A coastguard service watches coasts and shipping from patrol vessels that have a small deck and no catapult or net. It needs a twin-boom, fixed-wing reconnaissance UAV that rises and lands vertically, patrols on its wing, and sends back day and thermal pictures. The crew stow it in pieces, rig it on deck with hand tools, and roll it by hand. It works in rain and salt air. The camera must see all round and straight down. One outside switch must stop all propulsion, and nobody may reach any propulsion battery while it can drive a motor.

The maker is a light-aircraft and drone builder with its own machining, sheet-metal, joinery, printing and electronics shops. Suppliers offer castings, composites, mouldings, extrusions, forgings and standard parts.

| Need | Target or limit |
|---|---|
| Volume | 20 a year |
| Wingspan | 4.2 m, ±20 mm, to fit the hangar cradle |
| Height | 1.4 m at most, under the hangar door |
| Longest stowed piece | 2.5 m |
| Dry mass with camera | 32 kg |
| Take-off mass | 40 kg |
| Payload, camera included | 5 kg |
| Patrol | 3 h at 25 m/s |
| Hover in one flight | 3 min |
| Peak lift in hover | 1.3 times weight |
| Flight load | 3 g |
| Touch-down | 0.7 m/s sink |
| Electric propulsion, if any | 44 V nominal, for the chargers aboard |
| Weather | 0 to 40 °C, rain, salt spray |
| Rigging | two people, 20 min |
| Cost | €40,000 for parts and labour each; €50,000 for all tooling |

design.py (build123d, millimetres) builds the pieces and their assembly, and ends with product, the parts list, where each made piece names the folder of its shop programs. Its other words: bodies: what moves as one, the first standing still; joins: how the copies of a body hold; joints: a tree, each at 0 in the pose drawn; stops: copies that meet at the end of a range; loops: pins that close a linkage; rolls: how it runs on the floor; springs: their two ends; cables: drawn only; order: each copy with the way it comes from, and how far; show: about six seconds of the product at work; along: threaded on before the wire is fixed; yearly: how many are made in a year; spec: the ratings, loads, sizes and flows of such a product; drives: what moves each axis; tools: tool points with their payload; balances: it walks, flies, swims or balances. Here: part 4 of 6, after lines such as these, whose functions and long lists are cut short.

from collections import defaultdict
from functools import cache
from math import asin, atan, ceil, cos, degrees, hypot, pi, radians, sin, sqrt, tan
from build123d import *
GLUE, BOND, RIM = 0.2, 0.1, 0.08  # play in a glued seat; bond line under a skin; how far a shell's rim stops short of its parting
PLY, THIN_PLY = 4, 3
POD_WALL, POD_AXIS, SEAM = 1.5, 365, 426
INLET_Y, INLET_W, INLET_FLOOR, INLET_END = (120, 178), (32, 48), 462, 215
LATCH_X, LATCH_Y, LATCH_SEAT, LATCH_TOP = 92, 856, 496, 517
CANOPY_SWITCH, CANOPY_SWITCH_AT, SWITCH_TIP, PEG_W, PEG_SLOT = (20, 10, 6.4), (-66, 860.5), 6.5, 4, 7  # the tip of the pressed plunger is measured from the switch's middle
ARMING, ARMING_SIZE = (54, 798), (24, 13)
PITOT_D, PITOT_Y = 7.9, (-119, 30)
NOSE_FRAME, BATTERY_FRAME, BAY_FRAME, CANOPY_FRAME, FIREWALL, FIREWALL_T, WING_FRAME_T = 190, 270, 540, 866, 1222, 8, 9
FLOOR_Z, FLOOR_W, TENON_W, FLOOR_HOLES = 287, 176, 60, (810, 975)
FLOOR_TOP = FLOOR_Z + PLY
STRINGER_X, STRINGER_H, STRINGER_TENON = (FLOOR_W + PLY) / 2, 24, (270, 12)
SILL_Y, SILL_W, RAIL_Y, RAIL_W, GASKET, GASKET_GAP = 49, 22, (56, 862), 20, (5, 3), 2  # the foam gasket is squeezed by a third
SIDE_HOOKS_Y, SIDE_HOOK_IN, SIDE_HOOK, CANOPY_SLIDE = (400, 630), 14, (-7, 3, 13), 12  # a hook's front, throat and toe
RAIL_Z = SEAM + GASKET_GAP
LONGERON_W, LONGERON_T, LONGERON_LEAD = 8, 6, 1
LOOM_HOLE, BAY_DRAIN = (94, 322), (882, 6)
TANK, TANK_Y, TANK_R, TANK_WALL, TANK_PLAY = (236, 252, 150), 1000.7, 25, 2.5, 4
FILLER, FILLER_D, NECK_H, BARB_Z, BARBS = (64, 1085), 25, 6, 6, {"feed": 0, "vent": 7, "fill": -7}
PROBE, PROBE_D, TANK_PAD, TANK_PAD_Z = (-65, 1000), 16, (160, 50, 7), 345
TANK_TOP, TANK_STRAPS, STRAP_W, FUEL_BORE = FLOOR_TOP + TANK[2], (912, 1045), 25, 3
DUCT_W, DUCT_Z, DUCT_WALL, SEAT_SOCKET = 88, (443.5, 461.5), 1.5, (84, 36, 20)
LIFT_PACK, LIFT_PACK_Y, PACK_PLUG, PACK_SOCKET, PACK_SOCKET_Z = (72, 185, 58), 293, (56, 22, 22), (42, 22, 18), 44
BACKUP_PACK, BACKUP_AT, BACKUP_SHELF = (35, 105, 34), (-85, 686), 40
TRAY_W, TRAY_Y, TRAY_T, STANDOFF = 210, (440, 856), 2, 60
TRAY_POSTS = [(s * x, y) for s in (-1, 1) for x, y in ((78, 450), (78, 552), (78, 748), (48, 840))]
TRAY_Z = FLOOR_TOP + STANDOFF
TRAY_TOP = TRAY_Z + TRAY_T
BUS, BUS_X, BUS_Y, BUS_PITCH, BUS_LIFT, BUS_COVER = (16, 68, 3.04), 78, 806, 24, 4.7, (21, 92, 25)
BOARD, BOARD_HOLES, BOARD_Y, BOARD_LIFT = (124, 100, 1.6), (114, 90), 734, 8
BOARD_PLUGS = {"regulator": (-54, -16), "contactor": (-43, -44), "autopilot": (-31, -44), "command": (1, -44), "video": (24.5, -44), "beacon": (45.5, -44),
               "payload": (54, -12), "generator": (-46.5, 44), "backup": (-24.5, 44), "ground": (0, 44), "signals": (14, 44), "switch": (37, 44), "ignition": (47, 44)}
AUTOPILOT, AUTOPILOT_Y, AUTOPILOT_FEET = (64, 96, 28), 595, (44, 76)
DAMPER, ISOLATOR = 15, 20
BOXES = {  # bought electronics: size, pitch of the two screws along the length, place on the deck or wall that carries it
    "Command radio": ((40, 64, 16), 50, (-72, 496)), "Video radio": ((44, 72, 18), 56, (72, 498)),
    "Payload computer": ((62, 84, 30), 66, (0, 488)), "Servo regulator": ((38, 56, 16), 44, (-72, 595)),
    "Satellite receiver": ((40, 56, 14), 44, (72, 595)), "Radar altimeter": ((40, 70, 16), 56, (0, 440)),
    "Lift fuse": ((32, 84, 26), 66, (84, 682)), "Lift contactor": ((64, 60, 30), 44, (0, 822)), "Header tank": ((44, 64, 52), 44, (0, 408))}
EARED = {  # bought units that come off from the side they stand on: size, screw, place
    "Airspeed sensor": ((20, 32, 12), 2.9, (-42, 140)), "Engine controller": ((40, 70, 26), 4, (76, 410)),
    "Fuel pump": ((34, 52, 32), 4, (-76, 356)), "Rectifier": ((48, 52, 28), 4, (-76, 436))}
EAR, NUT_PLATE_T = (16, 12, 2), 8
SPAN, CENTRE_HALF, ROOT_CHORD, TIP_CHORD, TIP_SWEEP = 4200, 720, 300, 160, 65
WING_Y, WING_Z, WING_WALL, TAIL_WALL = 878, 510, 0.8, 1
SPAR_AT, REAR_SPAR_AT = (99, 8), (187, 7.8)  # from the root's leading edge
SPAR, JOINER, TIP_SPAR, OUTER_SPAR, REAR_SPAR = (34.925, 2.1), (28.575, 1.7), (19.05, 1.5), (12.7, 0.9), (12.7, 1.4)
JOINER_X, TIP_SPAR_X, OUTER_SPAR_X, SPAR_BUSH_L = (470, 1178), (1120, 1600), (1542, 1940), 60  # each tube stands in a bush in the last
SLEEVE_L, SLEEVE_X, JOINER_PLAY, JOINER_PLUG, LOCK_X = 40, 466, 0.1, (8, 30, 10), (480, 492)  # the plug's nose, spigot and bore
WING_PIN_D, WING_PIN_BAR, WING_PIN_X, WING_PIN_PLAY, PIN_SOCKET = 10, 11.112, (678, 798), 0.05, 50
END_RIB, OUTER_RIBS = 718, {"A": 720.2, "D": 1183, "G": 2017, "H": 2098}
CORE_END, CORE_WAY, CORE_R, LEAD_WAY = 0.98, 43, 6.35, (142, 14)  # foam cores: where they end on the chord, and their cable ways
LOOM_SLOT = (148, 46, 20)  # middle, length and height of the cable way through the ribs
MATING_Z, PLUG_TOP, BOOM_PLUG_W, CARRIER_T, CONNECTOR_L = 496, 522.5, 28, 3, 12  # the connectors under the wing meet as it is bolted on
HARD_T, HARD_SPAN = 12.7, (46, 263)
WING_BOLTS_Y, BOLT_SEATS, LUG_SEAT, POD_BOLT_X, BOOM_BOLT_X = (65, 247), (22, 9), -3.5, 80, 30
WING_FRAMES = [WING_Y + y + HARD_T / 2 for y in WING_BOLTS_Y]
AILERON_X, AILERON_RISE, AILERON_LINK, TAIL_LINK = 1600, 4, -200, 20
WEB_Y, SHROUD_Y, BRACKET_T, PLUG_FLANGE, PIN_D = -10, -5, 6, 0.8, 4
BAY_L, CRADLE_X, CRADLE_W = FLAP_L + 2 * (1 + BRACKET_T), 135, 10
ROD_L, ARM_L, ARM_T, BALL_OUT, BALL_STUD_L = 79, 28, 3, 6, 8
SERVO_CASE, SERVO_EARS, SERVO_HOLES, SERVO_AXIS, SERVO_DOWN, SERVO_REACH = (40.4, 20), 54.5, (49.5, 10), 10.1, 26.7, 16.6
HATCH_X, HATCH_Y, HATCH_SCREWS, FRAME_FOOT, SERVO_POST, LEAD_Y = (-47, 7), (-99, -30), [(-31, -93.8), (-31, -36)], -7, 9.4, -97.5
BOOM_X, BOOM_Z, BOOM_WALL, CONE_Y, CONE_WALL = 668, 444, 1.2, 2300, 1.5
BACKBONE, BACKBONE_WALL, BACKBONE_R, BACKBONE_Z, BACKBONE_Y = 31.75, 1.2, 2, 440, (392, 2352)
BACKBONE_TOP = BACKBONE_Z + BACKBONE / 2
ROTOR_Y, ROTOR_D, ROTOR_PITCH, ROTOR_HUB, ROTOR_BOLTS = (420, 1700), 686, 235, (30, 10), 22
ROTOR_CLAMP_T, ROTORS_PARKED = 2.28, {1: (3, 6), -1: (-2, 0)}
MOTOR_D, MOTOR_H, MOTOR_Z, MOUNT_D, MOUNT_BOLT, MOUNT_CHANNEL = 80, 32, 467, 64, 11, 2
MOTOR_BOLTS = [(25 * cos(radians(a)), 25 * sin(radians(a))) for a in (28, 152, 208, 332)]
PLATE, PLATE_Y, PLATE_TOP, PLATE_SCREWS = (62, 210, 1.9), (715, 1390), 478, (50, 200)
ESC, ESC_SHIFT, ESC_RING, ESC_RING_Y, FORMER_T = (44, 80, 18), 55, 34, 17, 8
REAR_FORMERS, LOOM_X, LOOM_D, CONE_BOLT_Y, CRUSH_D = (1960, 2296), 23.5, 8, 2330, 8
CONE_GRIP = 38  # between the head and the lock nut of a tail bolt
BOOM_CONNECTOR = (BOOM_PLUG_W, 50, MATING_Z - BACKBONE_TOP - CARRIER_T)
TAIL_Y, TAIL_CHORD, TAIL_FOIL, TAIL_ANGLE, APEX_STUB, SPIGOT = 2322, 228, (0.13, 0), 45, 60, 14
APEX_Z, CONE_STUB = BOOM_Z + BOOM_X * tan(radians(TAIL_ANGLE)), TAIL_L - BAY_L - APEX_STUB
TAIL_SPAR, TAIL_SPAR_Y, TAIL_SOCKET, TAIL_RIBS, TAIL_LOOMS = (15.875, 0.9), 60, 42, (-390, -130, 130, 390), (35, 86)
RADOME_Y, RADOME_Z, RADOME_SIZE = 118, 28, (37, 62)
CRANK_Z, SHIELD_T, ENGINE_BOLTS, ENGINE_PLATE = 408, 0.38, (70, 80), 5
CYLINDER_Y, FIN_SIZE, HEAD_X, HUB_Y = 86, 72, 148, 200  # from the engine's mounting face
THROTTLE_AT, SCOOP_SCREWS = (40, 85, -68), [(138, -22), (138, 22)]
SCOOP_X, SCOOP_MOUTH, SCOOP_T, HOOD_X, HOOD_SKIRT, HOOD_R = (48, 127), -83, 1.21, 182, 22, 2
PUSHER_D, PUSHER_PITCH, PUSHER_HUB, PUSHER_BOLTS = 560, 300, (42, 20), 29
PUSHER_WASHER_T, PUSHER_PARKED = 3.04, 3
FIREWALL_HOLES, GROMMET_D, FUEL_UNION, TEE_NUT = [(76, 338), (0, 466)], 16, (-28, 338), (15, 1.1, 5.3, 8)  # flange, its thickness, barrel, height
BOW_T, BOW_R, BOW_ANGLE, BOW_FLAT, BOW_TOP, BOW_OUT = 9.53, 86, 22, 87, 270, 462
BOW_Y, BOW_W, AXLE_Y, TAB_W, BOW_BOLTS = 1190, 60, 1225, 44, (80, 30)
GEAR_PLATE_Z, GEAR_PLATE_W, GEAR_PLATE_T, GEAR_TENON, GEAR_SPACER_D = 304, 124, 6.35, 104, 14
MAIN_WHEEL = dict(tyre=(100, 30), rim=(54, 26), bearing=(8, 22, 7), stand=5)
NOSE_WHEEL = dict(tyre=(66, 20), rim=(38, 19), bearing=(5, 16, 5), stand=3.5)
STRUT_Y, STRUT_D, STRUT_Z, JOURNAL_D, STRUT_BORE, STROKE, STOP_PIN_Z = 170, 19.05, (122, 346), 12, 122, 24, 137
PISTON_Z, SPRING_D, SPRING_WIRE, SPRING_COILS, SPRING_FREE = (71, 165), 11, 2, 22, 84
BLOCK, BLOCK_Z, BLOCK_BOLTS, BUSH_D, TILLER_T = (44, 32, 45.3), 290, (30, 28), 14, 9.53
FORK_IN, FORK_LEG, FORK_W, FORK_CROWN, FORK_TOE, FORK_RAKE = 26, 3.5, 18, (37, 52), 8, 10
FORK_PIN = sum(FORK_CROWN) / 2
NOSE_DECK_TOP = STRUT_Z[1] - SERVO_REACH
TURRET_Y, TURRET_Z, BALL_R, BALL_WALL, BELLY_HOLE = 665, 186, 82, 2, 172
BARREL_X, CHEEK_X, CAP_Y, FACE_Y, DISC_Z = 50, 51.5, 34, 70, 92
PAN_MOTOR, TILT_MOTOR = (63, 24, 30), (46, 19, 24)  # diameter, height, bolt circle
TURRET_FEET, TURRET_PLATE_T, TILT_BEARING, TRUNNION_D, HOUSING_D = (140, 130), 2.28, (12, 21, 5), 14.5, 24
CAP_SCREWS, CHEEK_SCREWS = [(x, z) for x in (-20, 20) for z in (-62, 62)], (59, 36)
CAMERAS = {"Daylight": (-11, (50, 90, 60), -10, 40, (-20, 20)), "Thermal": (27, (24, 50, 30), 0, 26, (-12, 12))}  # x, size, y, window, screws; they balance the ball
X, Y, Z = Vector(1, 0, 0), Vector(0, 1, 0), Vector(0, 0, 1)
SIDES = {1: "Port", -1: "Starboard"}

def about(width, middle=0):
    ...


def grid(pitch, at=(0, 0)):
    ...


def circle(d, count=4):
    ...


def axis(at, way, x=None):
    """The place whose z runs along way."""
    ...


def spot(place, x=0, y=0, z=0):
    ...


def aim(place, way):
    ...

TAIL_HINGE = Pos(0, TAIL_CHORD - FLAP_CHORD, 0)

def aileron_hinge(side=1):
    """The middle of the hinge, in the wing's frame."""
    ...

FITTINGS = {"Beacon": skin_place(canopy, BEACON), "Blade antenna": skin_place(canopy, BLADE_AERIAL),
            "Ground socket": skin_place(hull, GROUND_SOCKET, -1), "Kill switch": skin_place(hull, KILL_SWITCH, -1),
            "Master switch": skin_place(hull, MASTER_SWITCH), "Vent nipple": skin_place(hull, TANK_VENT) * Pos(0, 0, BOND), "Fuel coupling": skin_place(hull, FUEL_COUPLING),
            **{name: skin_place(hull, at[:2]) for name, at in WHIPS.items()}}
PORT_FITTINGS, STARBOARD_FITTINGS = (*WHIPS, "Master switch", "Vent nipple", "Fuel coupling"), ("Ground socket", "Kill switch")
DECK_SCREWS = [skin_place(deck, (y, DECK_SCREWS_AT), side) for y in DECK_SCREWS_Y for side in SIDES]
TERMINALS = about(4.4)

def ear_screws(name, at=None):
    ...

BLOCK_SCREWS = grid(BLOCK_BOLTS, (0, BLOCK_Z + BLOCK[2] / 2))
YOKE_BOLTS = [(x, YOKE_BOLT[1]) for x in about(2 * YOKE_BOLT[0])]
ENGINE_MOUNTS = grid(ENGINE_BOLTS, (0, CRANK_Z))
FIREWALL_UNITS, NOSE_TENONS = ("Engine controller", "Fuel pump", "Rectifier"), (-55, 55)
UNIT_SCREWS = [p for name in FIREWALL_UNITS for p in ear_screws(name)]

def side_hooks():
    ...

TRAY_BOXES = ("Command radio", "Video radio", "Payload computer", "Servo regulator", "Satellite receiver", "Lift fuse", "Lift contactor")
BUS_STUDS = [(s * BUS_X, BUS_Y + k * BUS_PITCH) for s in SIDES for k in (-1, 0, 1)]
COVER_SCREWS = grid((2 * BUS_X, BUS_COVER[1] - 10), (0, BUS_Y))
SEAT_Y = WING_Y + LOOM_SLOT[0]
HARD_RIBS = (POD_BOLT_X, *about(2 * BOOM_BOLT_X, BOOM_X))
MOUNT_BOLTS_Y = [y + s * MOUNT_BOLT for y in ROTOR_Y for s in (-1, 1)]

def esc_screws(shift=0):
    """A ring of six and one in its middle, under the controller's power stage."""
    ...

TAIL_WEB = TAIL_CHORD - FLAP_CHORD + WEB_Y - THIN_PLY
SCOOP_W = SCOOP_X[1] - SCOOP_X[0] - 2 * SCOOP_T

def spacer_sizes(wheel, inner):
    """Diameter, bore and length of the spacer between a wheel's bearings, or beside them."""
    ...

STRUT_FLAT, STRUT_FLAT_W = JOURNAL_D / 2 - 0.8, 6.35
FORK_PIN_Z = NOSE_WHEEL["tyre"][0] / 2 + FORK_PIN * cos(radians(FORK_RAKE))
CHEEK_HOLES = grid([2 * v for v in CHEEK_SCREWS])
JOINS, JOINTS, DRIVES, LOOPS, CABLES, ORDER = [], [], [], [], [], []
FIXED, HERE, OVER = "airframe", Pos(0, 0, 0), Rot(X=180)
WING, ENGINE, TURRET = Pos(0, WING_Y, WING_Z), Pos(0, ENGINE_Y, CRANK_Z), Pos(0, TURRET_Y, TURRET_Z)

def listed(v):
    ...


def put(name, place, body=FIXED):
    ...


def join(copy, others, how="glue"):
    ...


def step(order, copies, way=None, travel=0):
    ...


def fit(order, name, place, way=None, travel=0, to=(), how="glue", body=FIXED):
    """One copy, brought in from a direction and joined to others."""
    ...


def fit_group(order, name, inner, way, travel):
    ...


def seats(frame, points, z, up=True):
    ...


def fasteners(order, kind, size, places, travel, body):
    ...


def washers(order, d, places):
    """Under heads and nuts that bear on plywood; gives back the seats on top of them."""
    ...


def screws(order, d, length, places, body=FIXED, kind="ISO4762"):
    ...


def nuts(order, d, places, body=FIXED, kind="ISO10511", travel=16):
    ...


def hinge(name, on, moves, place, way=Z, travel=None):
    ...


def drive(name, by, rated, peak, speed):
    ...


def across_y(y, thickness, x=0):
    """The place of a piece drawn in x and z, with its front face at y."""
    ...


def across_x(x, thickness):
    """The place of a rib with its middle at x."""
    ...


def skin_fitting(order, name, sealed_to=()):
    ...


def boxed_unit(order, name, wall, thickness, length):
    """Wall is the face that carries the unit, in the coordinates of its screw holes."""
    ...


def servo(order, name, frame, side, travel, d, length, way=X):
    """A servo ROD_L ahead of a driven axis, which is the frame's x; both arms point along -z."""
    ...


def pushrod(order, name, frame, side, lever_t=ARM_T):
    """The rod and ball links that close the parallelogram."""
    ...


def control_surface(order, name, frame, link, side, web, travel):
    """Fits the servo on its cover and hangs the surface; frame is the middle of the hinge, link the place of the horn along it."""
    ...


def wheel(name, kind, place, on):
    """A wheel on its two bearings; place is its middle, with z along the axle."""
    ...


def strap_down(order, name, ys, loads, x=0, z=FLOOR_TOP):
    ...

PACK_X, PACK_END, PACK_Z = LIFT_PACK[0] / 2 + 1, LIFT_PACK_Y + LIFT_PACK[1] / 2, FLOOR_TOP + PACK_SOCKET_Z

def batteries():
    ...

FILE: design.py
def pod_frames():
    floor = fit(ORDER, "Floor", Pos(0, 0, FLOOR_Z))
    frames = [fit(ORDER, "Nose frame", across_y(NOSE_FRAME, PLY), -Y, 10, [floor]),
              fit(ORDER, "Bay frame", across_y(BAY_FRAME, PLY), -Z, 150, [floor])]
    stringers = [fit(ORDER, "Floor stringer", across_x(s * STRINGER_X, PLY), Y, 10, [floor, frames[1]]) for s in SIDES]
    frames += [fit(ORDER, "Canopy frame", across_y(CANOPY_FRAME, PLY), Y, 280, [floor, *stringers]),
               fit(ORDER, "Front wing frame", across_y(WING_FRAMES[0], WING_FRAME_T), Y, 200, [floor]),
               fit(ORDER, "Battery frame", across_y(BATTERY_FRAME, PLY), -Z, 10, [floor])]
    pad = lambda y: across_y(y, TANK_PAD[2]) * Pos(0, TANK_PAD_Z, 0)
    fit(ORDER, "Tank pad", pad(CANOPY_FRAME + PLY), Y, 10, frames[2:3])
    fit(ORDER, "Bulkhead seal", across_y(CANOPY_FRAME, PLY), Z, 10, frames[2:3])
    tank = fit(ORDER, "Fuel tank", Pos(0, TANK_Y, FLOOR_TOP + TANK[2] / 2), Y, 300)
    strap_down(ORDER, "Tank strap", TANK_STRAPS, [floor, tank])
    duct = put("Cable duct", HERE)
    join(duct, frames[2:4])
    ORDER.append({"put": [duct], "path": [[0, round(WING_FRAMES[0] + WING_FRAME_T + 2 - CANOPY_FRAME), 0], [0, 0, 60]]})
    fit(ORDER, "Seat socket", Pos(0, SEAT_Y, MATING_Z - SEAT_SOCKET[2]), Z, 15, [duct])
    fit(ORDER, "Tank stopper", Pos(*FILLER, TANK_TOP + NECK_H), Z, TANK[2] + NECK_H, [tank], "press")
    fit(ORDER, "Fuel probe", Pos(*PROBE, TANK_TOP), Z, TANK[2], [tank], "press")
    inner = []
    frames.append(fit(inner, "Rear wing frame", across_y(WING_FRAMES[1], WING_FRAME_T), to=[floor]))
    fit(inner, "Tank pad", pad(WING_FRAMES[1] - TANK_PAD[2]), -Y, 10, frames[-1:])
    fit_group(ORDER, "rear wing frame", inner, Y, 20)
    for y in WING_FRAMES:
        yoke = across_y(y - HARD_T, HARD_T)
        fit(ORDER, "Wing yoke", yoke, Z, 50)
        screws(ORDER, 5, 30, seats(yoke, YOKE_BOLTS, HARD_T))
        nuts(ORDER, 5, washers(ORDER, 5, seats(yoke, YOKE_BOLTS, -WING_FRAME_T, False)))
    fit(ORDER, "Rear deck cleat", HERE, Y, 10, frames[-1:])
    plate = fit(ORDER, "Gear plate", Pos(0, 0, GEAR_PLATE_Z), Y, 10, frames[-1:])
    inner, wall, back = [], across_y(FIREWALL, 0), -FIREWALL_T - SHIELD_T
    frames.append(fit(inner, "Firewall", across_y(FIREWALL, FIREWALL_T), to=[plate]))
    for place in seats(wall, UNIT_SCREWS, 0):
        fit(inner, "Tee nut", place, -Y, 10, frames[-1:], "press")
    fit(inner, "Heat shield", across_y(FIREWALL + FIREWALL_T, SHIELD_T), Y, 5)
    for place in seats(wall, FIREWALL_HOLES, back, False):
        fit(inner, "Firewall grommet", place, Y, 12, frames[-1:], "press")
    boxed_unit(inner, "Header tank", wall, -back, 14)
    for name in FIREWALL_UNITS:  # outside, in the propeller's inflow
        _, d, at = EARED[name]
        fit(inner, name, wall * Pos(*at, back) * OVER, Y, 6)
        screws(inner, d, 12, seats(wall, ear_screws(name), back - EAR[2], False))
    fit(inner, "Fuel union", wall * Pos(*FUEL_UNION, back) * Rot(Y=180), Y, 30)
    step(inner, [put("Engine isolator", p) for p in seats(wall, ENGINE_MOUNTS, back, False)], Y, 20)
    nuts(inner, 6, washers(inner, 6, seats(wall, [*ENGINE_MOUNTS, FUEL_UNION], 0)), travel=20)
    fit_group(ORDER, "firewall", inner, Y, 60)
    straps = [fit(ORDER, name, HERE, -Z, 20, [frames[k] for k in notched]) for name, notched in (("Front keel strap", (1, 4)), ("Rear keel strap", (2,)))]
    boxed_unit(ORDER, "Radar altimeter", Pos(0, 0, FLOOR_Z) * Rot(Y=180), PLY, 10)
    feet = grid(TURRET_FEET, (0, TURRET_Y))
    step(ORDER, [put("Damper", p) for p in seats(HERE, feet, FLOOR_TOP)], Z, 12)
    nuts(ORDER, 4, washers(ORDER, 4, seats(HERE, feet, FLOOR_Z, False)))
    step(ORDER, [put("Tray standoff", p) for p in seats(HERE, TRAY_POSTS, FLOOR_TOP)], Z, 5)
    screws(ORDER, 4, 12, washers(ORDER, 4, seats(HERE, TRAY_POSTS, FLOOR_Z, False)))
    beam = fit(ORDER, "Latch beam", HERE, -Y, 8, frames[2:3])
    fit(ORDER, "Front deck cleat", HERE, Y, 10, frames[2:3])
    for x in about(2 * LATCH_X):
        fit(ORDER, "Canopy insert", Pos(x, LATCH_Y, LATCH_SEAT), Z, 10, [beam], "press")
    fit(ORDER, "Arming socket", Pos(*ARMING, LATCH_SEAT), Z, 25, [beam])
    fit(ORDER, "Canopy switch", Pos(*CANOPY_SWITCH_AT, LATCH_SEAT), Z, 15, [beam])
    return frames + straps


STEERING = axis((0, STRUT_Y, STRUT_Z[1]), -X, Z)
FORK = Pos(0, STRUT_Y + FORK_PIN * sin(radians(FORK_RAKE)), NOSE_WHEEL["tyre"][0] / 2) * Rot(X=90 + FORK_RAKE)


def nose_gear(nose_frame):
    inner, leg, fork, up = [], [], "nose fork", Pos(0, STRUT_Y, 0)
    carrier = fit(inner, "Steering block", up * Pos(0, 0, BLOCK_Z))
    for place in (up * Pos(0, 0, BLOCK_Z) * OVER, up * Pos(0, 0, BLOCK_Z + BLOCK[2])):
        fit(inner, "Steering bush", place, aim(place, Z), 13, [carrier], "press")
    fit_group(ORDER, "steering block", inner, -Y, 10)
    screws(ORDER, 4, 12, washers(ORDER, 4, seats(across_y(NOSE_FRAME, PLY), BLOCK_SCREWS, 0, False)))
    crown = fit(leg, "Nose fork", FORK, body=fork)
    piston = fit(leg, "Nose piston", up * Pos(0, 0, PISTON_Z[0]), Z, 16, body=fork)
    fit(leg, "Fork pin", up * axis((-16, 0, FORK_PIN_Z), X), X, 34, [crown], "press", fork)
    fit(leg, "Nose spring", up * Pos(0, 0, PISTON_Z[1]), Z, 5, body="nose steering")
    fit(leg, "Nose strut", up * Pos(0, 0, STRUT_Z[0]), Z, STRUT_BORE + 2, body="nose steering")
    fit(leg, "Stop pin", up * axis((0, -9, STOP_PIN_Z), Y), Y, 20, [piston], "press", fork)
    axle = FORK * axis((0, 0, 0), X)
    inner, tyre = wheel("nose wheel", "Nose", axle, fork)
    gap = spacer_sizes(NOSE_WHEEL, False)[2]
    for face in (axle, axle * OVER):
        fit(inner, "Nose axle spacer", face * Pos(0, 0, FORK_IN / 2 - gap), aim(face, Z), 5, body=fork)
    fit_group(leg, "nose wheel", inner, -Z, 70)
    screws(leg, 5, 40, seats(axle, [(0, 0)], FORK_IN / 2 + FORK_LEG), fork, "ISO7380")
    nuts(leg, 5, seats(axle, [(0, 0)], -FORK_IN / 2 - FORK_LEG, False), fork)
    fit_group(ORDER, "nose leg", leg, -Z, 62)
    fit(ORDER, "Tiller", up * Pos(0, 0, STRUT_Z[1] - TILLER_T), Z, 12, body="nose steering")
    fit(ORDER, "Tiller screw", up * axis((0, -STRUT_FLAT - 6, STRUT_Z[1] - TILLER_T / 2), -Y), -Y, 8, body="nose steering")
    inner = []
    nose_deck = fit(inner, "Nose deck", Pos(0, 0, NOSE_DECK_TOP - PLY), to=[nose_frame])
    fit(inner, "Nose nut plate", Pos(0, 0, NOSE_DECK_TOP - PLY - NUT_PLATE_T), -Z, 10, [nose_deck])
    fit(inner, "Airspeed sensor", Pos(*EARED["Airspeed sensor"][2], NOSE_DECK_TOP), Z, 6)
    screws(inner, 2.9, 13, seats(HERE, ear_screws("Airspeed sensor"), NOSE_DECK_TOP + EAR[2]))
    servo(inner, "nose steering", STEERING, 1, 30, 3.5, 13)
    fit_group(ORDER, "nose deck", inner, -Y, 45)
    pushrod(ORDER, "nose steering", STEERING, 1)
    JOINTS.append({"name": "nose spring", "type": "slide", "on": "nose steering", "moves": fork, "at": [0, STRUT_Y, STOP_PIN_Z], "axis": [0, 0, 1], "range": [0, STROKE]})
    return nose_deck, tyre


def pod_shell(frames, nose_deck):
    sill = fit(ORDER, "Sill", Pos(0, 0, SEAM - PLY), Z, 10, frames[:3])
    halves, aft = [], [frames[k] for k in (2, 3, 5, 6)]
    for s, fittings in zip(SIDES, (PORT_FITTINGS, STARBOARD_FITTINGS)):
        inner = []
        longeron = fit(ORDER, "Longeron", Pos(0, 0, SEAM - LONGERON_T / 2) * Rot(Y=90 - 90 * s) * Pos(0, 0, -LONGERON_T / 2), X * s, 20, aft)
        halves.append(fit(inner, SIDES[s] + " pod half", HERE, to=[*frames, sill, longeron, nose_deck, *halves]))
        for name in fittings:
            skin_fitting(inner, name)
        fit_group(ORDER, SIDES[s].lower() + " pod half", inner, X * s, 200)
    fit(ORDER, "Rear deck", HERE, Z, 90)
    for place in DECK_SCREWS:
        screws(ORDER, 2.9, 9.5, [place])
    bush = fit(ORDER, "Pitot bush", axis((0, 0, POD_AXIS), Y), -Y, 15, halves)
    fit(ORDER, "Pitot probe", axis((0, PITOT_Y[0], POD_AXIS), Y), -Y, 40, [bush])

def main_gear():
    bolts, tyres = grid(BOW_BOLTS, (0, BOW_Y)), []
    step(ORDER, [put("Gear spacer", p) for p in seats(HERE, bolts, BOW_TOP)], -Z, 40)
    fit(ORDER, "Main bow", Pos(0, BOW_Y, BOW_TOP - BOW_T), -Z, 20)
    screws(ORDER, 6, 50, seats(HERE, bolts, BOW_TOP - BOW_T, False))
    gap, half = spacer_sizes(MAIN_WHEEL, False)[2], MAIN_WHEEL["rim"][1] / 2 - 2
    for s, side in SIDES.items():
        tab, name = axis((s * BOW_OUT, AXLE_Y, MAIN_WHEEL["tyre"][0] / 2), X * s), side.lower() + " wheel"
        fit(ORDER, "Main axle spacer", tab, X * s, 5)
        inner, tyre = wheel(name, "Main", tab * Pos(0, 0, gap + half), FIXED)
        fit_group(ORDER, name, inner, X * s, 10)
        screws(ORDER, 8, 50, seats(tab, [(0, 0)], gap + 2 * half))
        nuts(ORDER, 8, seats(tab, [(0, 0)], -BOW_T, False))
        tyres.append([name, tyre])
    return tyres


THROTTLE = ENGINE * Pos(*THROTTLE_AT)


def engine():
    inner, shaft = [], ENGINE * axis((0, 0, 0), Y, X) * Rot(Z=PUSHER_PARKED)
    parts = [put("Engine case", ENGINE), put("Engine crankshaft", shaft, "pusher"),
             put("Engine throttle lever", THROTTLE * axis((0, 0, 0), X, Z), "throttle"),
             put("Engine air filter", THROTTLE * Pos(-THROTTLE_AT[0], 0, -22) * OVER)]
    for s in SIDES:
        parts += [put("Engine silencer", ENGINE * Pos(s * 85, CYLINDER_Y, 0)), put("Engine plug cap", ENGINE * axis((s * HEAD_X, CYLINDER_Y, 0), X * s))]
    step(inner, parts)
    servo(inner, "throttle", THROTTLE, 1, 37.5, 4, 8)
    pushrod(inner, "throttle", THROTTLE, 1)
    fit_group(ORDER, "engine", inner, Y, 30)
    nuts(ORDER, 6, seats(ENGINE * across_y(0, 0), grid(ENGINE_BOLTS), -ENGINE_PLATE, False), travel=14)
    fins = ENGINE * Pos(0, CYLINDER_Y, FIN_SIZE / 2)
    for s, side in SIDES.items():
        duct = []
        hood = fit(duct, "Cylinder hood", fins * Rot(Z=90 - 90 * s))
        strips = [fit(duct, name, fins * Pos(s * sum(SCOOP_X) / 2, 0, 0), X, 90, [hood], "weld") for name in ("Scoop throat", "Scoop back")]
        for way in SIDES:
            fit(duct, "Scoop side", fins * across_x((s * sum(SCOOP_X) + way * (SCOOP_W + SCOOP_T)) / 2, SCOOP_T), X * way, 10, [hood, *strips], "weld")
        fit_group(ORDER, side.lower() + " scoop", duct, Z, 30)
        screws(ORDER, 4, 8, seats(fins, [(s * x, y) for x, y in SCOOP_SCREWS], SCOOP_T))
    hub_face = shaft * Pos(0, 0, HUB_Y)
    fit(ORDER, "Pusher propeller", hub_face * Pos(0, 0, PUSHER_HUB[1]) * Rot(Y=180), Y, 30, body="pusher")
    fit(ORDER, "Pusher washer", hub_face * Pos(0, 0, PUSHER_HUB[1]), Y, 8, body="pusher")
    screws(ORDER, 5, 30, seats(hub_face, circle(PUSHER_BOLTS), PUSHER_HUB[1] + PUSHER_WASHER_T), "pusher")
    hinge("pusher", FIXED, "pusher", hub_face)
    drive("pusher", parts[:2], 5, 6, 45000)


def turret():
    pan, tilt, inner, face, head = "turret yoke", "turret ball", [], [], []
    ball = fit(inner, "Turret ball", TURRET, body=tilt)
    side, other = TURRET * axis((BARREL_X, 0, 0), X, Y), TURRET * axis((-BARREL_X - 2, 0, 0), -X, Y)
    tilt_motor = [put("Tilt motor stator", side, pan), put("Tilt motor rotor", side, tilt)]
    step(inner, tilt_motor, X, 5)
    screws(inner, 3, 8, seats(side, circle(TILT_MOTOR[2]), -3, False), tilt)
    shell = fit(face, "Turret face", TURRET, body=tilt)
    for kind, (x, size, _, _, ys) in CAMERAS.items():
        fit(face, kind + " camera", TURRET * Pos(x, 0, 0), -Y, 100, body=tilt)
        screws(face, 3, 8, seats(TURRET, [(x, y) for y in ys], -size[2] / 2 - 3, False), tilt)
        fit(face, kind + " window", TURRET * axis((x, FACE_Y - 2, 0), Y), Y, 5, [shell], body=tilt)
    x, size, y, _, _ = CAMERAS["Thermal"]
    fit(face, "Gimbal controller", TURRET * Pos(x, y, size[2] / 2), Z, 5, ["Thermal camera-1"], body=tilt)
    fit_group(inner, "turret face", face, Y, 95)
    screws(inner, 2.9, 9.5, seats(TURRET * across_y(0, 0), CAP_SCREWS, -CAP_Y - 3, False), tilt)
    fit(inner, "Motor cheek", TURRET, X, 25, body=pan)
    screws(inner, 3, 8, seats(side, circle(TILT_MOTOR[2]), TILT_MOTOR[1] + 4), pan)
    trunnion = fit(inner, "Tilt trunnion", other, -X, 5, [ball], body=tilt)
    fit(inner, "Trunnion bush", other * Pos(0, 0, TILT_BEARING[2]), -X, 15, [trunnion], "press", tilt)
    rings = [put("Tilt bearing outer ring", other, pan), put("Tilt bearing inner ring", other, tilt)]
    step(inner, rings, -X, 8)
    join(rings[1], [trunnion])
    housing = fit(inner, "Tilt housing", other, -X, 8, rings[:1], "press", pan)
    fit(inner, "Bearing cheek", TURRET, -X, 10, [housing], body=pan)
    disc = fit(head, "Pan disc", TURRET * Pos(0, 0, DISC_Z), body=pan)
    top = TURRET * Pos(0, 0, DISC_Z + PLY)
    pan_motor = [put("Pan motor stator", top), put("Pan motor rotor", top, pan)]
    step(head, pan_motor, Z, 5)
    screws(head, 3, 8, seats(top, circle(PAN_MOTOR[2]), -PLY, False), pan)
    fit_group(inner, "pan motor", head, Z, 10)
    screws(inner, 2.9, 9.5, seats(top, CHEEK_HOLES, 0), pan)
    top *= Pos(0, 0, PAN_MOTOR[1])
    slip_ring = [put("Slip ring case", top), put("Slip ring rotor", top, pan)]
    step(inner, slip_ring, Z, 40)
    join(slip_ring[0], pan_motor[:1])
    join(slip_ring[1], [disc])
    fit(ORDER, "Turret plate", top, Z, 15)
    nuts(ORDER, 4, seats(top, grid(TURRET_FEET), TURRET_PLATE_T))
    fit_group(ORDER, "turret", inner, -Z, 100)
    screws(ORDER, 3, 6, seats(top, circle(PAN_MOTOR[2]), TURRET_PLATE_T))
    hinge("turret pan", FIXED, pan, TURRET)
    hinge("turret tilt", pan, tilt, TURRET, X, [-90, 20])
    drive("turret pan", pan_motor, 0.25, 0.5, 90)
    drive("turret tilt", tilt_motor, 0.12, 0.3, 90)


def avionics():
    inner, top = [], Pos(0, 0, TRAY_TOP)
    tray = fit(inner, "Avionics tray", Pos(0, 0, TRAY_Z))
    for name in TRAY_BOXES:
        boxed_unit(inner, name, top, TRAY_T, 8)
    feet, pilot = grid(AUTOPILOT_FEET, (0, AUTOPILOT_Y)), []
    fit(pilot, "Autopilot", top * Pos(0, AUTOPILOT_Y, DAMPER))
    step(pilot, [put("Damper", p) for p in seats(top, feet, 0)], -Z, 12)
    fit_group(inner, "autopilot", pilot, Z, 12)
    nuts(inner, 4, seats(top, feet, -TRAY_T, False))
    posts = grid(BOARD_HOLES, (0, BOARD_Y))
    step(inner, [put("Board standoff", p) for p in seats(top, posts, 0)], Z, 5)
    screws(inner, 3, 5, seats(top, posts, -TRAY_T, False))
    fit(inner, "Power board", top * Pos(0, BOARD_Y, BOARD_LIFT), Z, 5)
    screws(inner, 3, 5, seats(top, posts, BOARD_LIFT + BOARD[2]))
    # One nut makes each stud fast to the tray; bar and lug are clamped between it and a second, with no laminate in the joint
    screws(inner, 5, 25, washers(inner, 5, seats(top, BUS_STUDS, -TRAY_T, False)))
    nuts(inner, 5, seats(top, BUS_STUDS, 0), kind="ISO4032", travel=24)
    bars = [top * Pos(s * BUS_X, BUS_Y, 0) * Rot(Z=90 - 90 * s) for s in SIDES]
    step(inner, [put("Bus bar", bar * Pos(0, 0, BUS_LIFT)) for bar in bars], Z, 20)
    lugs = [bar * Pos(0, k * BUS_PITCH, BUS_LIFT + BUS[2]) * Rot(Z=-90) for bar in bars for k in (-1, 0, 1)]
    step(inner, [put("Cable lug", lug) for lug in lugs], Z, 16)
    nuts(inner, 5, washers(inner, 5, [lug * Pos(0, 0, 1.5) for lug in lugs]))
    step(inner, [put("Bus cover", bar) for bar in bars], Z, BUS_COVER[2] + 2)
    screws(inner, 2.9, 9.5, seats(top, COVER_SCREWS, -TRAY_T, False))
    pack = fit(inner, "Backup battery", top * Pos(*BACKUP_AT), Z, 10)
    strap_down(inner, "Backup battery strap", BACKUP_AT[1:], [tray, pack], BACKUP_AT[0], TRAY_TOP)
    ORDER.extend([{"group": "avionics", "steps": inner}, {"put": ["@avionics"], "path": [[0, 0, 15], [0, -80, 0], [0, 0, 165]]}])
    fasteners(ORDER, "ISO4762", "M4x8", seats(top, TRAY_POSTS, 0), 100, FIXED)


def canopy_group():
    inner = []
    cover = fit(inner, "Canopy", HERE)
    inlet = fit(inner, "Nose inlet", HERE, -Z, 100, [cover])
    fit(inner, "Inlet filter", across_y(INLET_Y[1] + 1, 10) * Pos(0, INLET_FLOOR, 0), Y, 40, [inlet])
    fit(inner, "Vent trough", HERE, X - Z, 40, [cover])
    fit(inner, "Canopy bow", HERE, -Z, 100, [cover])
    for name in ("Beacon", "Blade antenna"):
        skin_fitting(inner, name, [cover])
    edge = []
    rail = fit(edge, "Canopy rail", Pos(0, 0, RAIL_Z), to=[cover])
    for x, y in side_hooks():
        fit(edge, "Canopy hook", Pos(0, y, 0) * across_x(x, THIN_PLY), Z, 20, [rail])
    fit(edge, "Canopy gasket", Pos(0, 0, RAIL_Z - GASKET[1]), -Z, 5, [rail])
    fit_group(inner, "canopy rail", edge, -Z, 30)
    ORDER.extend([{"group": "canopy", "steps": inner}, {"put": ["@canopy"], "path": [[0, -CANOPY_SLIDE, 0], [0, 0, 130]]}])
    screws(ORDER, 4, 30, seats(HERE, [(x, LATCH_Y) for x in about(2 * LATCH_X)], LATCH_TOP), kind="ISO7380")
    fit(ORDER, "Arming plug", Pos(*ARMING, LATCH_SEAT), Z, 35, ["Arming socket-1"], "press")


# The wing
def wing_tube(at, x, side=1):
    return WING * axis((side * x, *at), X * side, Y * side)


def wing_bolts(xs):
    for y, seat, length in zip(WING_BOLTS_Y, BOLT_SEATS, (35, 25)):
        screws(ORDER, 6, length, seats(WING, [(x, y) for x in xs], seat), kind="ISO7380")


def wing_connector_place(x, side):
    return WING * axis((side * x, LOOM_SLOT[0], SPAR_AT[1]), X * side, Y)


def centre_wing():
    """Built outward from the middle: each rib is pushed up to a carrier or a core."""
    inner, ribs, cores = [], [], []
    spar = fit(inner, "Centre spar", wing_tube(SPAR_AT, -CENTRE_HALF))

    def rib(name, x, thickness, to=()):
        ribs.append(fit(inner, name, WING * across_x(x, thickness), X * (1 if x > 0 else -1), CENTRE_HALF - abs(x) + 10, [spar, *to]))

    def connector(kind, x, way):
        holder = fit(inner, kind + " carrier", WING * Pos(x, 0, 0), way, 10, ribs[-1:])
        fit(inner, kind + " plug", Pos(x, SEAT_Y, MATING_Z), -Z, 30, [holder])
        return holder
    rib("Hard rib", POD_BOLT_X, HARD_T)
    rib("Hard rib", -POD_BOLT_X, HARD_T, [connector("Seat", 0, -X)])
    cores.append(fit(inner, "Middle core", WING, Z, 45, [spar]))
    for s in SIDES:
        for name, x in (("Inner spar sleeve", SLEEVE_X), ("Outer spar sleeve", CENTRE_HALF - SLEEVE_L)):
            fit(inner, name, wing_tube(SPAR_AT, x, s), X * s, CENTRE_HALF - x + 5, [spar])
        cores.append(fit(inner, "Centre core", WING * Pos(-(HARD_RIBS[0] + HARD_RIBS[1]) * (s < 0), 0, 0), Z, 45, [spar]))
        rib("Hard rib", s * HARD_RIBS[1], HARD_T)
        rib("Hard rib", s * HARD_RIBS[2], HARD_T, [connector("Boom", s * BOOM_X, X * s)])
        rib("Centre rib", s * END_RIB, PLY)
        fit(inner, "Wing connector", wing_connector_place(CENTRE_HALF - CONNECTOR_L, s), X * s, 14, ribs[-1:])
    fit(inner, "Rear spar", wing_tube(REAR_SPAR_AT, -CENTRE_HALF), X, 2 * CENTRE_HALF + 5, ribs)
    upper = fit(inner, "Centre upper skin", WING, Z, 40, ribs + cores)
    fit(inner, "Centre lower skin", WING, -Z, 40, [*ribs, *cores, upper])
    fit_group(ORDER, "centre wing", inner, Z, 30)
    wing_bolts(about(2 * POD_BOLT_X))


def outer_wing(s):
    side, inner, ribs, frame = SIDES[s], [], [], WING * aileron_hinge(s)
    name, out = (side + " aileron", side.lower() + " aileron"), X * s

    def rib(letter, way, travel, to):
        ribs.append(fit(inner, "Outer rib " + letter, WING * across_x(s * (OUTER_RIBS[letter] + PLY / 2), PLY), way, travel, to))

    def spliced(bush, tube_name, start, held_by, end):
        bush = fit(inner, bush, wing_tube(SPAR_AT, end + 2 - SPAR_BUSH_L, s), out, SPAR_BUSH_L, [held_by])
        return fit(inner, tube_name, wing_tube(SPAR_AT, start, s), out, SPAR_BUSH_L + 5, [bush])
    joiner = fit(inner, "Wing joiner", wing_tube(SPAR_AT, JOINER_X[0], s))
    fit(inner, "Joiner plug", wing_tube(SPAR_AT, JOINER_X[0], s), -out, JOINER_PLUG[1] + 2, [joiner])
    rib("A", out, JOINER_X[1] - OUTER_RIBS["A"] + 5, [joiner])
    pin = fit(inner, "Wing pin", wing_tube(REAR_SPAR_AT, WING_PIN_X[0], s), -out, WING_PIN_X[1] - CENTRE_HALF + 5, ribs)
    fit(inner, "Wing connector", wing_connector_place(CENTRE_HALF + GLUE, s), -out, 14, ribs)
    spar = spliced("Spar bush", "Tip spar", TIP_SPAR_X[0], joiner, JOINER_X[1])
    cores = [fit(inner, side + " inner core", WING, Z, 45, [joiner, pin, *ribs])]
    rib("D", out, TIP_SPAR_X[1] - OUTER_RIBS["D"] + 5, [spar, *cores])
    tip = spliced("Tip bush", "Outer spar", OUTER_SPAR_X[0], spar, TIP_SPAR_X[1])
    cores.append(fit(inner, side + " outer core", WING, Z, 40, [spar, tip, ribs[-1]]))
    rib("G", out, 10, cores[-1:])
    upper = fit(inner, side + " upper skin", WING, Z, 40, ribs + cores)
    rib("H", -Z, 30, [upper])
    web = fit(inner, "Aileron web", frame * axis((0, WEB_Y - THIN_PLY * (s < 0), 0), -Y * s, X * s), -Z, 30, [upper])
    fit(inner, side + " aileron servo frame", frame * Pos(s * AILERON_LINK, 0, 0), aim(frame, -Z), 30, [upper, web])
    fit(inner, side + " lower skin", WING, -Z, 45, [*ribs, *cores, web, upper])
    control_surface(inner, name, frame, s * AILERON_LINK, s, web, 20)
    fit_group(ORDER, side.lower() + " outer wing", inner, out, CENTRE_HALF - JOINER_X[0] + JOINER_PLUG[0] + 5)
    screws(ORDER, 4, 12, seats(WING, [(s * x, SPAR_AT[0]) for x in LOCK_X], SPAR_AT[1] - SPAR[0] / 2, False))


# Booms and tail
def boom(s):
    x, side, inner, formers = s * BOOM_X, SIDES[s].lower(), [], []
    backbone = fit(inner, "Backbone", axis((x, BACKBONE_Y[0], BACKBONE_Z), Y, X))
    stations = [(y - HARD_T, "Boom hard point", HARD_T) for y in WING_FRAMES] + [(y, "Rear former", THIN_PLY) for y in REAR_FORMERS]
    stations += [(at - FORMER_T / 2, "Plate former", FORMER_T) for y in PLATE_Y for at in about(PLATE_SCREWS[1], y)]
    for y, name, thickness in sorted(stations):
        copy = fit(inner, name, across_y(y, thickness, x), Y, BACKBONE_Y[1] - y + 5, [backbone])
        formers += [copy] * (thickness < HARD_T)
        if y == WING_FRAMES[0] - HARD_T:
            spacer = fit(inner, "Hard point spacer", Pos(x, 0, BACKBONE_TOP), Z, 10, [backbone])
        if y == WING_FRAMES[1] - HARD_T:
            fit(inner, "Loom bush", axis((x - s * LOOM_X, WING_FRAMES[1], BACKBONE_Z), Y), Y, 15, [copy], "press")
    fit(inner, "Tail connector", axis((x - s * LOOM_X, CONE_Y - RIM, BACKBONE_Z), -Y), Y, CONNECTOR_L, formers[-1:])
    for y in (*MOUNT_BOLTS_Y, CONE_BOLT_Y):
        fit(inner, "Crush sleeve", Pos(x, y, BACKBONE_TOP - BACKBONE), -Z, BACKBONE, [backbone])
    fit(inner, "Boom connector", Pos(x, SEAT_Y, BACKBONE_TOP + CARRIER_T), Z, 10, [spacer])
    straps = [fit(inner, "Boom strap", Pos(x, 0, BOOM_Z) * Rot(Y=-90 * way), X * way, 10, formers) for way in SIDES]
    mounts = [Pos(x, y, MOTOR_Z) * Rot(Z=180 * k) for k, y in enumerate(ROTOR_Y)]
    for mount in mounts:
        bolts = [(0, y) for y in about(2 * MOUNT_BOLT)]
        fit(inner, "Motor mount", mount, Z, 10, [backbone])
        screws(inner, 4, 45, seats(mount, bolts, -4.5))
        nuts(inner, 4, seats(mount, bolts, BACKBONE_TOP - BACKBONE - MOTOR_Z, False))
    upper = fit(inner, "Boom upper skin", Pos(x, 0, BOOM_Z), Z, 70, formers + straps)
    fit(inner, "Boom lower skin", Pos(x, 0, BOOM_Z) * Rot(Y=180), -Z, 50, [*formers, *straps, upper])
    fit(inner, "Boom saddle", Pos(x, 0, 0), Z, 50, [upper])
    for k, (end, mount) in enumerate(zip(("front", "rear"), mounts)):
        name, unit, plate = f"{side} {end} rotor", [], Pos(x, PLATE_Y[k], PLATE_TOP - PLATE[2]) * Rot(Z=180 * k)
        fit(unit, "Controller plate", plate)
        fit(unit, "Speed controller", plate * Pos(0, ESC_SHIFT, 0) * Rot(Y=180), -Z, 5)
        screws(unit, 3, 6, seats(plate, esc_screws(ESC_SHIFT), PLATE[2]), kind="ISO7380")
        fit_group(inner, name + " controller", unit, Z, 25)
        screws(inner, 2.9, 9.5, seats(plate, grid(PLATE_SCREWS), PLATE[2]))
        parked = Pos(mount.position) * Rot(Z=ROTORS_PARKED[s][k])
        motor = [put("Lift motor stator", mount), put("Lift motor rotor", parked, name), put("Lift motor magnet ring", parked, name)]
        step(inner, motor, Z, 15)
        screws(inner, 4, 18, seats(mount, MOTOR_BOLTS, BACKBONE_TOP - MOUNT_CHANNEL - MOTOR_Z, False))
        top = parked * Pos(0, 0, MOTOR_H)
        fit(inner, "Anticlockwise rotor" if (s > 0) == (k == 1) else "Clockwise rotor", top, Z, 15, body=name)
        fit(inner, "Rotor clamp", top * Pos(0, 0, ROTOR_HUB[1]), Z, 5, body=name)
        screws(inner, 3, 18, seats(top, circle(ROTOR_BOLTS), ROTOR_HUB[1] + ROTOR_CLAMP_T), name)
        hinge(name, FIXED, name, top)
        drive(name, motor[:2], 3, 6, 35400)
    fit_group(ORDER, side + " boom", inner, -Z, 40)
    wing_bolts(about(2 * BOOM_BOLT_X, x))


def panel_place(s):
    """x along the span, y aft and z out of the outer skin."""
    return Pos(0, TAIL_Y, APEX_Z) * Rot(Y=s * TAIL_ANGLE) * Pos(s * (APEX_STUB + BAY_L / 2), 0, 0)


def tail():
    whole, top = [], Pos(0, TAIL_Y + RADOME_Y, APEX_Z + RADOME_Z)
    apex = fit(whole, "Apex fairing", Pos(0, TAIL_Y, APEX_Z))
    fit(whole, "Satellite antenna", top, Z, 10, [apex])
    fit(whole, "Radome", top, Z, 60, [apex])
    for s, side in SIDES.items():
        panel, inner, name = panel_place(s), [], (side + " tail", side.lower() + " ruddervator")
        frame, down = panel * TAIL_HINGE, aim(panel, X * s)
        spar = fit(inner, "Tail spar", panel * axis((-BAY_L / 2 - TAIL_SOCKET, TAIL_SPAR_Y, 0), X), to=[apex])
        ribs = [fit(inner, "Tail rib", panel * across_x(x, THIN_PLY), aim(panel, X), BAY_L / 2 + TAIL_SOCKET - x + 5, [spar]) for x in TAIL_RIBS]
        web = fit(inner, "Tail web", panel * across_y(TAIL_WEB, THIN_PLY), aim(panel, Y), 10, ribs)
        for a, b in zip(TAIL_RIBS, TAIL_RIBS[1:]):
            ribs.append(fit(inner, "Tail nose core", panel * across_x((a + b) / 2, b - a - THIN_PLY - GLUE), aim(panel, -Y), 30, [ribs[TAIL_RIBS.index(a)]]))
        outer = fit(inner, "Tail outer skin", panel, aim(panel, Z), 25, [*ribs, web, apex])
        fit(inner, side + " tail servo frame", frame * Pos(-s * TAIL_LINK, 0, 0), aim(panel, -Z), 30, [outer, web])
        skin = fit(inner, "Tail inner skin", panel, aim(panel, -Z), 40, [*ribs, web, apex, outer])
        control_surface(inner, name, frame, -s * TAIL_LINK, -s, web, 25)
        fit_group(whole, side.lower() + " tail panel", inner, down, TAIL_SOCKET + 20)
        cone = fit(whole, side + " tail cone", Pos(s * BOOM_X, TAIL_Y, BOOM_Z), down, TAIL_SOCKET + 20, [spar, outer, skin])
        fit(whole, "Tail connector", axis((s * (BOOM_X - LOOM_X), CONE_Y, BACKBONE_Z), Y), -Y, CONNECTOR_L + 2, [cone])
    fit_group(ORDER, "tail", whole, Y, BACKBONE_Y[1] - CONE_Y + 5)
    bolts = [(x, CONE_BOLT_Y) for x in about(2 * BOOM_X)]
    screws(ORDER, 4, 45, seats(HERE, bolts, BACKBONE_Z + CONE_GRIP / 2))
    nuts(ORDER, 4, seats(HERE, bolts, BACKBONE_Z - CONE_GRIP / 2, False))


def put_together():
    frames = pod_frames()
    nose_deck, nose_tyre = nose_gear(frames[0])
    pod_shell(frames, nose_deck)
    tyres = main_gear()
    engine()
    turret()
    avionics()
    centre_wing()
    for s in SIDES:
        boom(s)
    tail()
    for s in SIDES:
        outer_wing(s)
    batteries()
    canopy_group()
    return [["nose wheel", nose_tyre], *tyres]


WHEELS = put_together()


# ---------------------------------------------------------------- harness
RED, BLACK, COAX, HOSE, SHEATH = "red silicone", "black silicone", "brown plastic", "yellow rubber", "black rubber"
PAIR, SIGNAL, PHASES = (RED, BLACK), (RED, BLACK, "white plastic"), (BLACK,) * 3
LUG_X, LUG_Z, BOARD_TOP = BUS_X + 11, TRAY_TOP + BUS_LIFT + BUS[2] + 16, TRAY_TOP + BOARD_LIFT + BOARD[2]
DUCT_WAY, WING_WAY, PILOT_TOP = sum(DUCT_Z) / 2, WING_Z + SPAR_AT[1], TRAY_TOP + DAMPER + 14
CONNECTOR_Y = about(BOOM_CONNECTOR[1], SEAT_Y)


def cable(d, finish, *points, bodies=(FIXED, FIXED)):
    """Straight runs with round bends; several finishes make a bundle of cores, d across. Its last point may lie on another body."""
    points, cores = [Vector(p) for p in points], [finish] if isinstance(finish, str) else finish
    runs = [b - a for a, b in zip(points, points[1:])]
    ways = [run.normalized() for run in runs]
    room = [run.length * (0.98 if k in (0, len(runs) - 1) else 0.49) for k, run in enumerate(runs)]
    core = d / (1 + 1 / sin(pi / len(cores))) if len(cores) > 1 else d
    for colour, at in zip(cores, circle(d - core, len(cores))):
        out = spot(axis((0, 0, 0), ways[0]), *at)
        through = [[bodies[0], points[0] + out, ways[0]]]
        for k, (corner, a, b) in enumerate(zip(points[1:], ways, ways[1:])):
            back = min(max(3.6 * d * tan(radians(a.get_angle(b)) / 2), d), room[k], room[k + 1])
            through.append([bodies[0], corner - a * back + out, a])
            out -= (a + b) * (out.dot(b) / (1 + a.dot(b)))
            through.append([bodies[0], corner + b * back + out, b])
        through.append([bodies[1], points[-1] + out, ways[-1]])
        CABLES.append({"d": round(core, 1), "finish": colour, "through": [[body, listed(p), listed(way)] for body, p, way in through]})


def rise(point, z):
    return [point, (*point[:2], z)]


def arch(d, finish, start, end, z):
    cable(d, finish, *rise(start, z), *rise(end, z)[::-1])


def plug(name):
    return BOARD_PLUGS[name][0], BOARD_Y + BOARD_PLUGS[name][1], BOARD_TOP


def lid(name, dx=0, dy=0):
    """A point on top of a unit on the tray."""
    size, _, (x, y) = BOXES[name]
    return x + dx, y + dy, TRAY_TOP + size[2]


def pilot(x, dy):
    return x, AUTOPILOT_Y + dy, PILOT_TOP


def stud(name):
    return [spot(FITTINGS[name], z=-depth) for depth in (24, 10)]


def terminal_pair(name, *points):
    """Two cores, each to its own terminal of a fitting."""
    for x, finish in zip(TERMINALS, PAIR):
        cable(1.5, finish, *(Vector(p) + X * x for p in points), *(spot(FITTINGS[name], x, z=-depth) for depth in (28, 14)))


def to_seat(d, finish, start, lane, *by):
    """Up from a unit, through the duct and into the wing's socket."""
    cable(d, finish, *rise(start, DUCT_WAY), *[(x, y, DUCT_WAY) for x, y in by], *rise((lane, SEAT_Y + 8, MATING_Z - SEAT_SOCKET[2]), DUCT_WAY)[::-1])


def through_wing(d, finish, s, dy):
    """From the seat's plug to a boom's."""
    cable(d, finish, (s * SEAT_SOCKET[0] / 2, SEAT_Y + dy, WING_WAY), (s * (BOOM_X - BOOM_PLUG_W / 2), SEAT_Y + dy, WING_WAY))


def lift_power():
    y, (inner, outer) = PACK_END + PACK_PLUG[1] / 2, about(PACK_PLUG[0], PACK_X)
    lead = lambda s, end: [(s * outer, y, PACK_Z), (s * 128, y, PACK_Z), (s * 128, end, PACK_Z), (s * 128, end, 408)]
    lug = lambda bar, k: (bar * LUG_X, BUS_Y + k * BUS_PITCH, LUG_Z)
    fuse_in, fuse_out = (lid("Lift fuse", 0, dy) for dy in about(60))
    cable(7.5, RED, (-inner, y, PACK_Z), (inner, y, PACK_Z))
    cable(7.5, RED, *lead(1, fuse_in[1]), *rise(fuse_in, 408)[::-1])
    arch(7.5, RED, fuse_out, lid("Lift contactor", 18, -18), 415)
    arch(7.5, RED, lid("Lift contactor", 18, 8), lug(1, 1), 415)
    cable(7.5, BLACK, *lead(-1, lug(-1, 1)[1]), *rise(lug(-1, 1), 408)[::-1])
    for s, finish, dy in ((1, RED, -13), (-1, BLACK, -5)):
        for k, lane in ((-1, 29), (0, 37)):
            to_seat(6, finish, lug(s, k), s * lane, (s * lane, lug(s, k)[1]))
        for boom_side in SIDES:
            through_wing(6, finish, boom_side, dy)


def stop_loop():
    """The contactor is shut only while current runs through the kill switch's second pole, the arming plug and the canopy switch."""
    board, socket = Vector(plug("contactor")), Vector(*ARMING, LATCH_SEAT - 20)
    out, back = ([spot(FITTINGS["Kill switch"], 0, v, -depth) for depth in (32, 14)] for v in TERMINALS)
    cable(1.5, RED, *rise(tuple(board - X * 1.25), 426), (-46, 420, 416), (-52, 170, 391), *out)
    cable(1.5, RED, *rise(tuple(socket - X * 4), 466), (-42, 700, 466), (-42, 420, 416), (-48, 170, 391), *back)
    x, y, z = CANOPY_SWITCH_AT[0] + CANOPY_SWITCH[0] / 2, CANOPY_SWITCH_AT[1], LATCH_SEAT + CANOPY_SWITCH[2] / 2
    leave = lambda dx, dy: [(x, y + dy, z), (x + dx, y + dy, z), (x + dx, LATCH_Y - 15, z)]
    cable(1.5, RED, *rise(tuple(socket + X * 4), 462), (x + 9, LATCH_Y - 15, 462), *leave(9, 1.5)[::-1])
    cable(1.5, RED, *leave(6, -1.5), (x + 6, LATCH_Y - 15, 438), *rise(lid("Lift contactor", -18, -20), 438)[::-1])
    arch(1.5, BLACK, tuple(board + X * 1.25), lid("Lift contactor", -23, -20), 432)


def boom_harness(s):
    x, z, over = s * BOOM_X, BACKBONE_TOP + 11, PLUG_TOP + 2.5
    to_seat(4, SIGNAL, pilot(s * 23, 30), s * 23)
    through_wing(4, SIGNAL, s, 2)
    for k, way in enumerate((-1, 1)):
        ends = about(ESC[1], PLATE_Y[k] - way * ESC_SHIFT)[::way]
        for dx, d, finish in ((-6, 4.6, RED), (0, 4.6, BLACK), (6, 3, SIGNAL)):
            cable(d, finish, (x + dx, CONNECTOR_Y[k], z), (x + dx, ends[0], z))
        for dx in (-3.5, 0, 3.5):
            cable(3.4, BLACK, (x + dx, ends[1], z - 5), (x + dx, ROTOR_Y[k] - way * 31, z - 5))
    y = SEAT_Y + 13
    to_seat(3, SIGNAL, pilot(s * 27, 10), s * 18, (s * 18, 660))
    cable(3, SIGNAL, (s * SEAT_SOCKET[0] / 2, y, WING_WAY), (s * 520, y, WING_WAY), (s * 600, y, over), (s * (CENTRE_HALF - CONNECTOR_L), y, over))
    case = lambda frame, side, run: [spot(frame, -side * dx, dy, -2) for dx, dy in ((run, LEAD_Y), (39, LEAD_Y), (39, -ROD_L - SERVO_AXIS))]
    cable(3, SIGNAL, *(spot(WING, s * at, LEAD_WAY[0], SPAR_AT[1]) for at in (CENTRE_HALF + GLUE + CONNECTOR_L, OUTER_RIBS["D"] + PLY + 3)),
          *case(WING * aileron_hinge(s) * Pos(s * AILERON_LINK, 0, 0), s, 56))
    lane, panel = x - s * LOOM_X, panel_place(s)
    socket, plug_end = CONE_Y - RIM - CONNECTOR_L, CONE_Y + CONNECTOR_L
    cable(3, SIGNAL, (x - s * BOOM_PLUG_W / 2, y + 6, z), (lane, y + 6, z), (lane, y + 48, BACKBONE_Z + 1.6), (lane, socket, BACKBONE_Z + 1.6))
    cable(3, SIGNAL, (lane, plug_end, BACKBONE_Z + 1.6), (lane, TAIL_Y + 72, BACKBONE_Z + 1.6),
          spot(panel, s * (BAY_L / 2 + 38), TAIL_LOOMS[1]), spot(panel, s * 100, TAIL_LOOMS[1]), *case(panel * TAIL_HINGE * Pos(-s * TAIL_LINK, 0, 0), -s, 75))
    if s > 0:
        to_seat(3, COAX, lid("Satellite receiver", -8, 16), 14, (14, 700))
        through_wing(3, COAX, s, 8)
        cable(3, COAX, (x - BOOM_PLUG_W / 2, SEAT_Y, z), (lane, SEAT_Y, z), (lane, SEAT_Y, BACKBONE_Z - 1.6), (lane, socket, BACKBONE_Z - 1.6))
        cable(3, COAX, (lane, plug_end, BACKBONE_Z - 1.6), (lane, TAIL_Y + 24, BACKBONE_Z - 1.6),
              spot(panel, BAY_L / 2 + 34, TAIL_LOOMS[0]), spot(panel, -BAY_L / 2 - 25, TAIL_LOOMS[0]), (0, TAIL_Y + TAIL_LOOMS[0] + 8, APEX_Z - 2),
              *rise((0, TAIL_Y + RADOME_Y, APEX_Z + RADOME_Z), APEX_Z - 2)[::-1])

def bay_harness():
    arch(5, PAIR, plug("regulator"), lid("Servo regulator", 8, 20), 408)
    arch(5, PAIR, lid("Servo regulator", 0, -20), pilot(-27, -20), 400)
    arch(3, PAIR, plug("autopilot"), pilot(-8, 40), 398)
    arch(3, SIGNAL, plug("signals"), pilot(4, 40), 404)  # the relay's ENABLE, and the voltages of generator and backup battery
    arch(3, SIGNAL, lid("Lift contactor", -20, 12), pilot(-16, 40), 420)  # the lift packs' current and voltage
    arch(3, PAIR, plug("command"), lid("Command radio", 0, 22), 408)
    arch(3, PAIR, plug("payload"), lid("Payload computer", 10, 30), 414)
    arch(3, PAIR, plug("video"), lid("Video radio", 0, 26), 400)
    arch(3, SIGNAL, lid("Command radio", 10, 6), pilot(-14, -40), 400)
    arch(3, SIGNAL, lid("Video radio", 0, -10), lid("Payload computer", 20, 0), 398)
    arch(3, SIGNAL, lid("Payload computer", 0, 30), pilot(0, -40), 398)
    arch(3, SIGNAL, lid("Satellite receiver", 0, -15), pilot(27, -15), 396)
    pack, board = Vector(*BACKUP_AT, TRAY_TOP + BACKUP_PACK[2]), Vector(plug("backup"))
    for x, start in zip(TERMINALS, (pack + Y * 44, board + X * 2.5)):
        ends = [spot(FITTINGS["Master switch"], x, z=-depth) for depth in (28, 14)]
        cable(2.5, RED, *rise(tuple(start), 424 + x), (ends[0].X, ends[0].Y, 424 + x), *ends)
    arch(2.5, BLACK, tuple(pack + Y * 49), tuple(board - X * 2.5), 398)
    cable(3, SIGNAL, *rise(pilot(27, -30), 394), (111, 565, 394), (111, 565, 318), (111, 505, 318), (100, 505, 280), (70, 440, 280), (35, 440, 280))  # radar altimeter
    terminal_pair("Beacon", *rise(plug("beacon"), 430))
    cable(3, COAX, *rise(lid("Video radio", 12, 10), 470), (0, 740, 470), *stud("Blade antenna"))
    cable(3, COAX, (80, 462, 362), (80, 432, 362), (110, 432, 362), (110, 432, 274), (70, 375, 272), *stud("Long whip"))
    cable(3, COAX, (-82, 464, 361), (-82, 432, 361), (-110, 432, 361), (-110, 432, 274), (-40, 310, 274), *stud("Short whip"))
    x, z = LOOM_HOLE
    cable(3, COAX, (-62, 464, 361), (-62, 420, 361), (-x, 385, 361), (-x, 320, z - 3), (-x, 170, z - 3), (-40, 138, 314), (22, 138, 314), *stud("Nose whip"))
    cable(3, SIGNAL, *rise(pilot(20, -42), 404), (20, 430, 404), (x, 380, 380), (x, 310, z - 3), (x, 170, z - 3), (55, 105, 320), (SERVO_CASE[1] / 2, 105, 320))  # steering
    sensor = EARED["Airspeed sensor"][2]
    cable(3, SIGNAL, *rise(pilot(-22, -42), 404), (sensor[0], 420, 404), *rise((*sensor, NOSE_DECK_TOP + 12), 384)[::-1])
    for x in TERMINALS:  # ram and static pressure
        cable(3, HOSE, (x, PITOT_Y[1] + 6, POD_AXIS), (x, 56, POD_AXIS), (sensor[0] + 2 * x, 100, NOSE_DECK_TOP + 7), (sensor[0] + 2 * x, sensor[1] - 16, NOSE_DECK_TOP + 7))
    terminal_pair("Kill switch", *rise(plug("switch"), 436), (-54, 640, 430), (-54, 420, 410), (-60, 170, 385))
    cable(4, PAIR, *rise(plug("ground"), 403), (-100, 670, 403), (-100, 270, 390), *stud("Ground socket"))
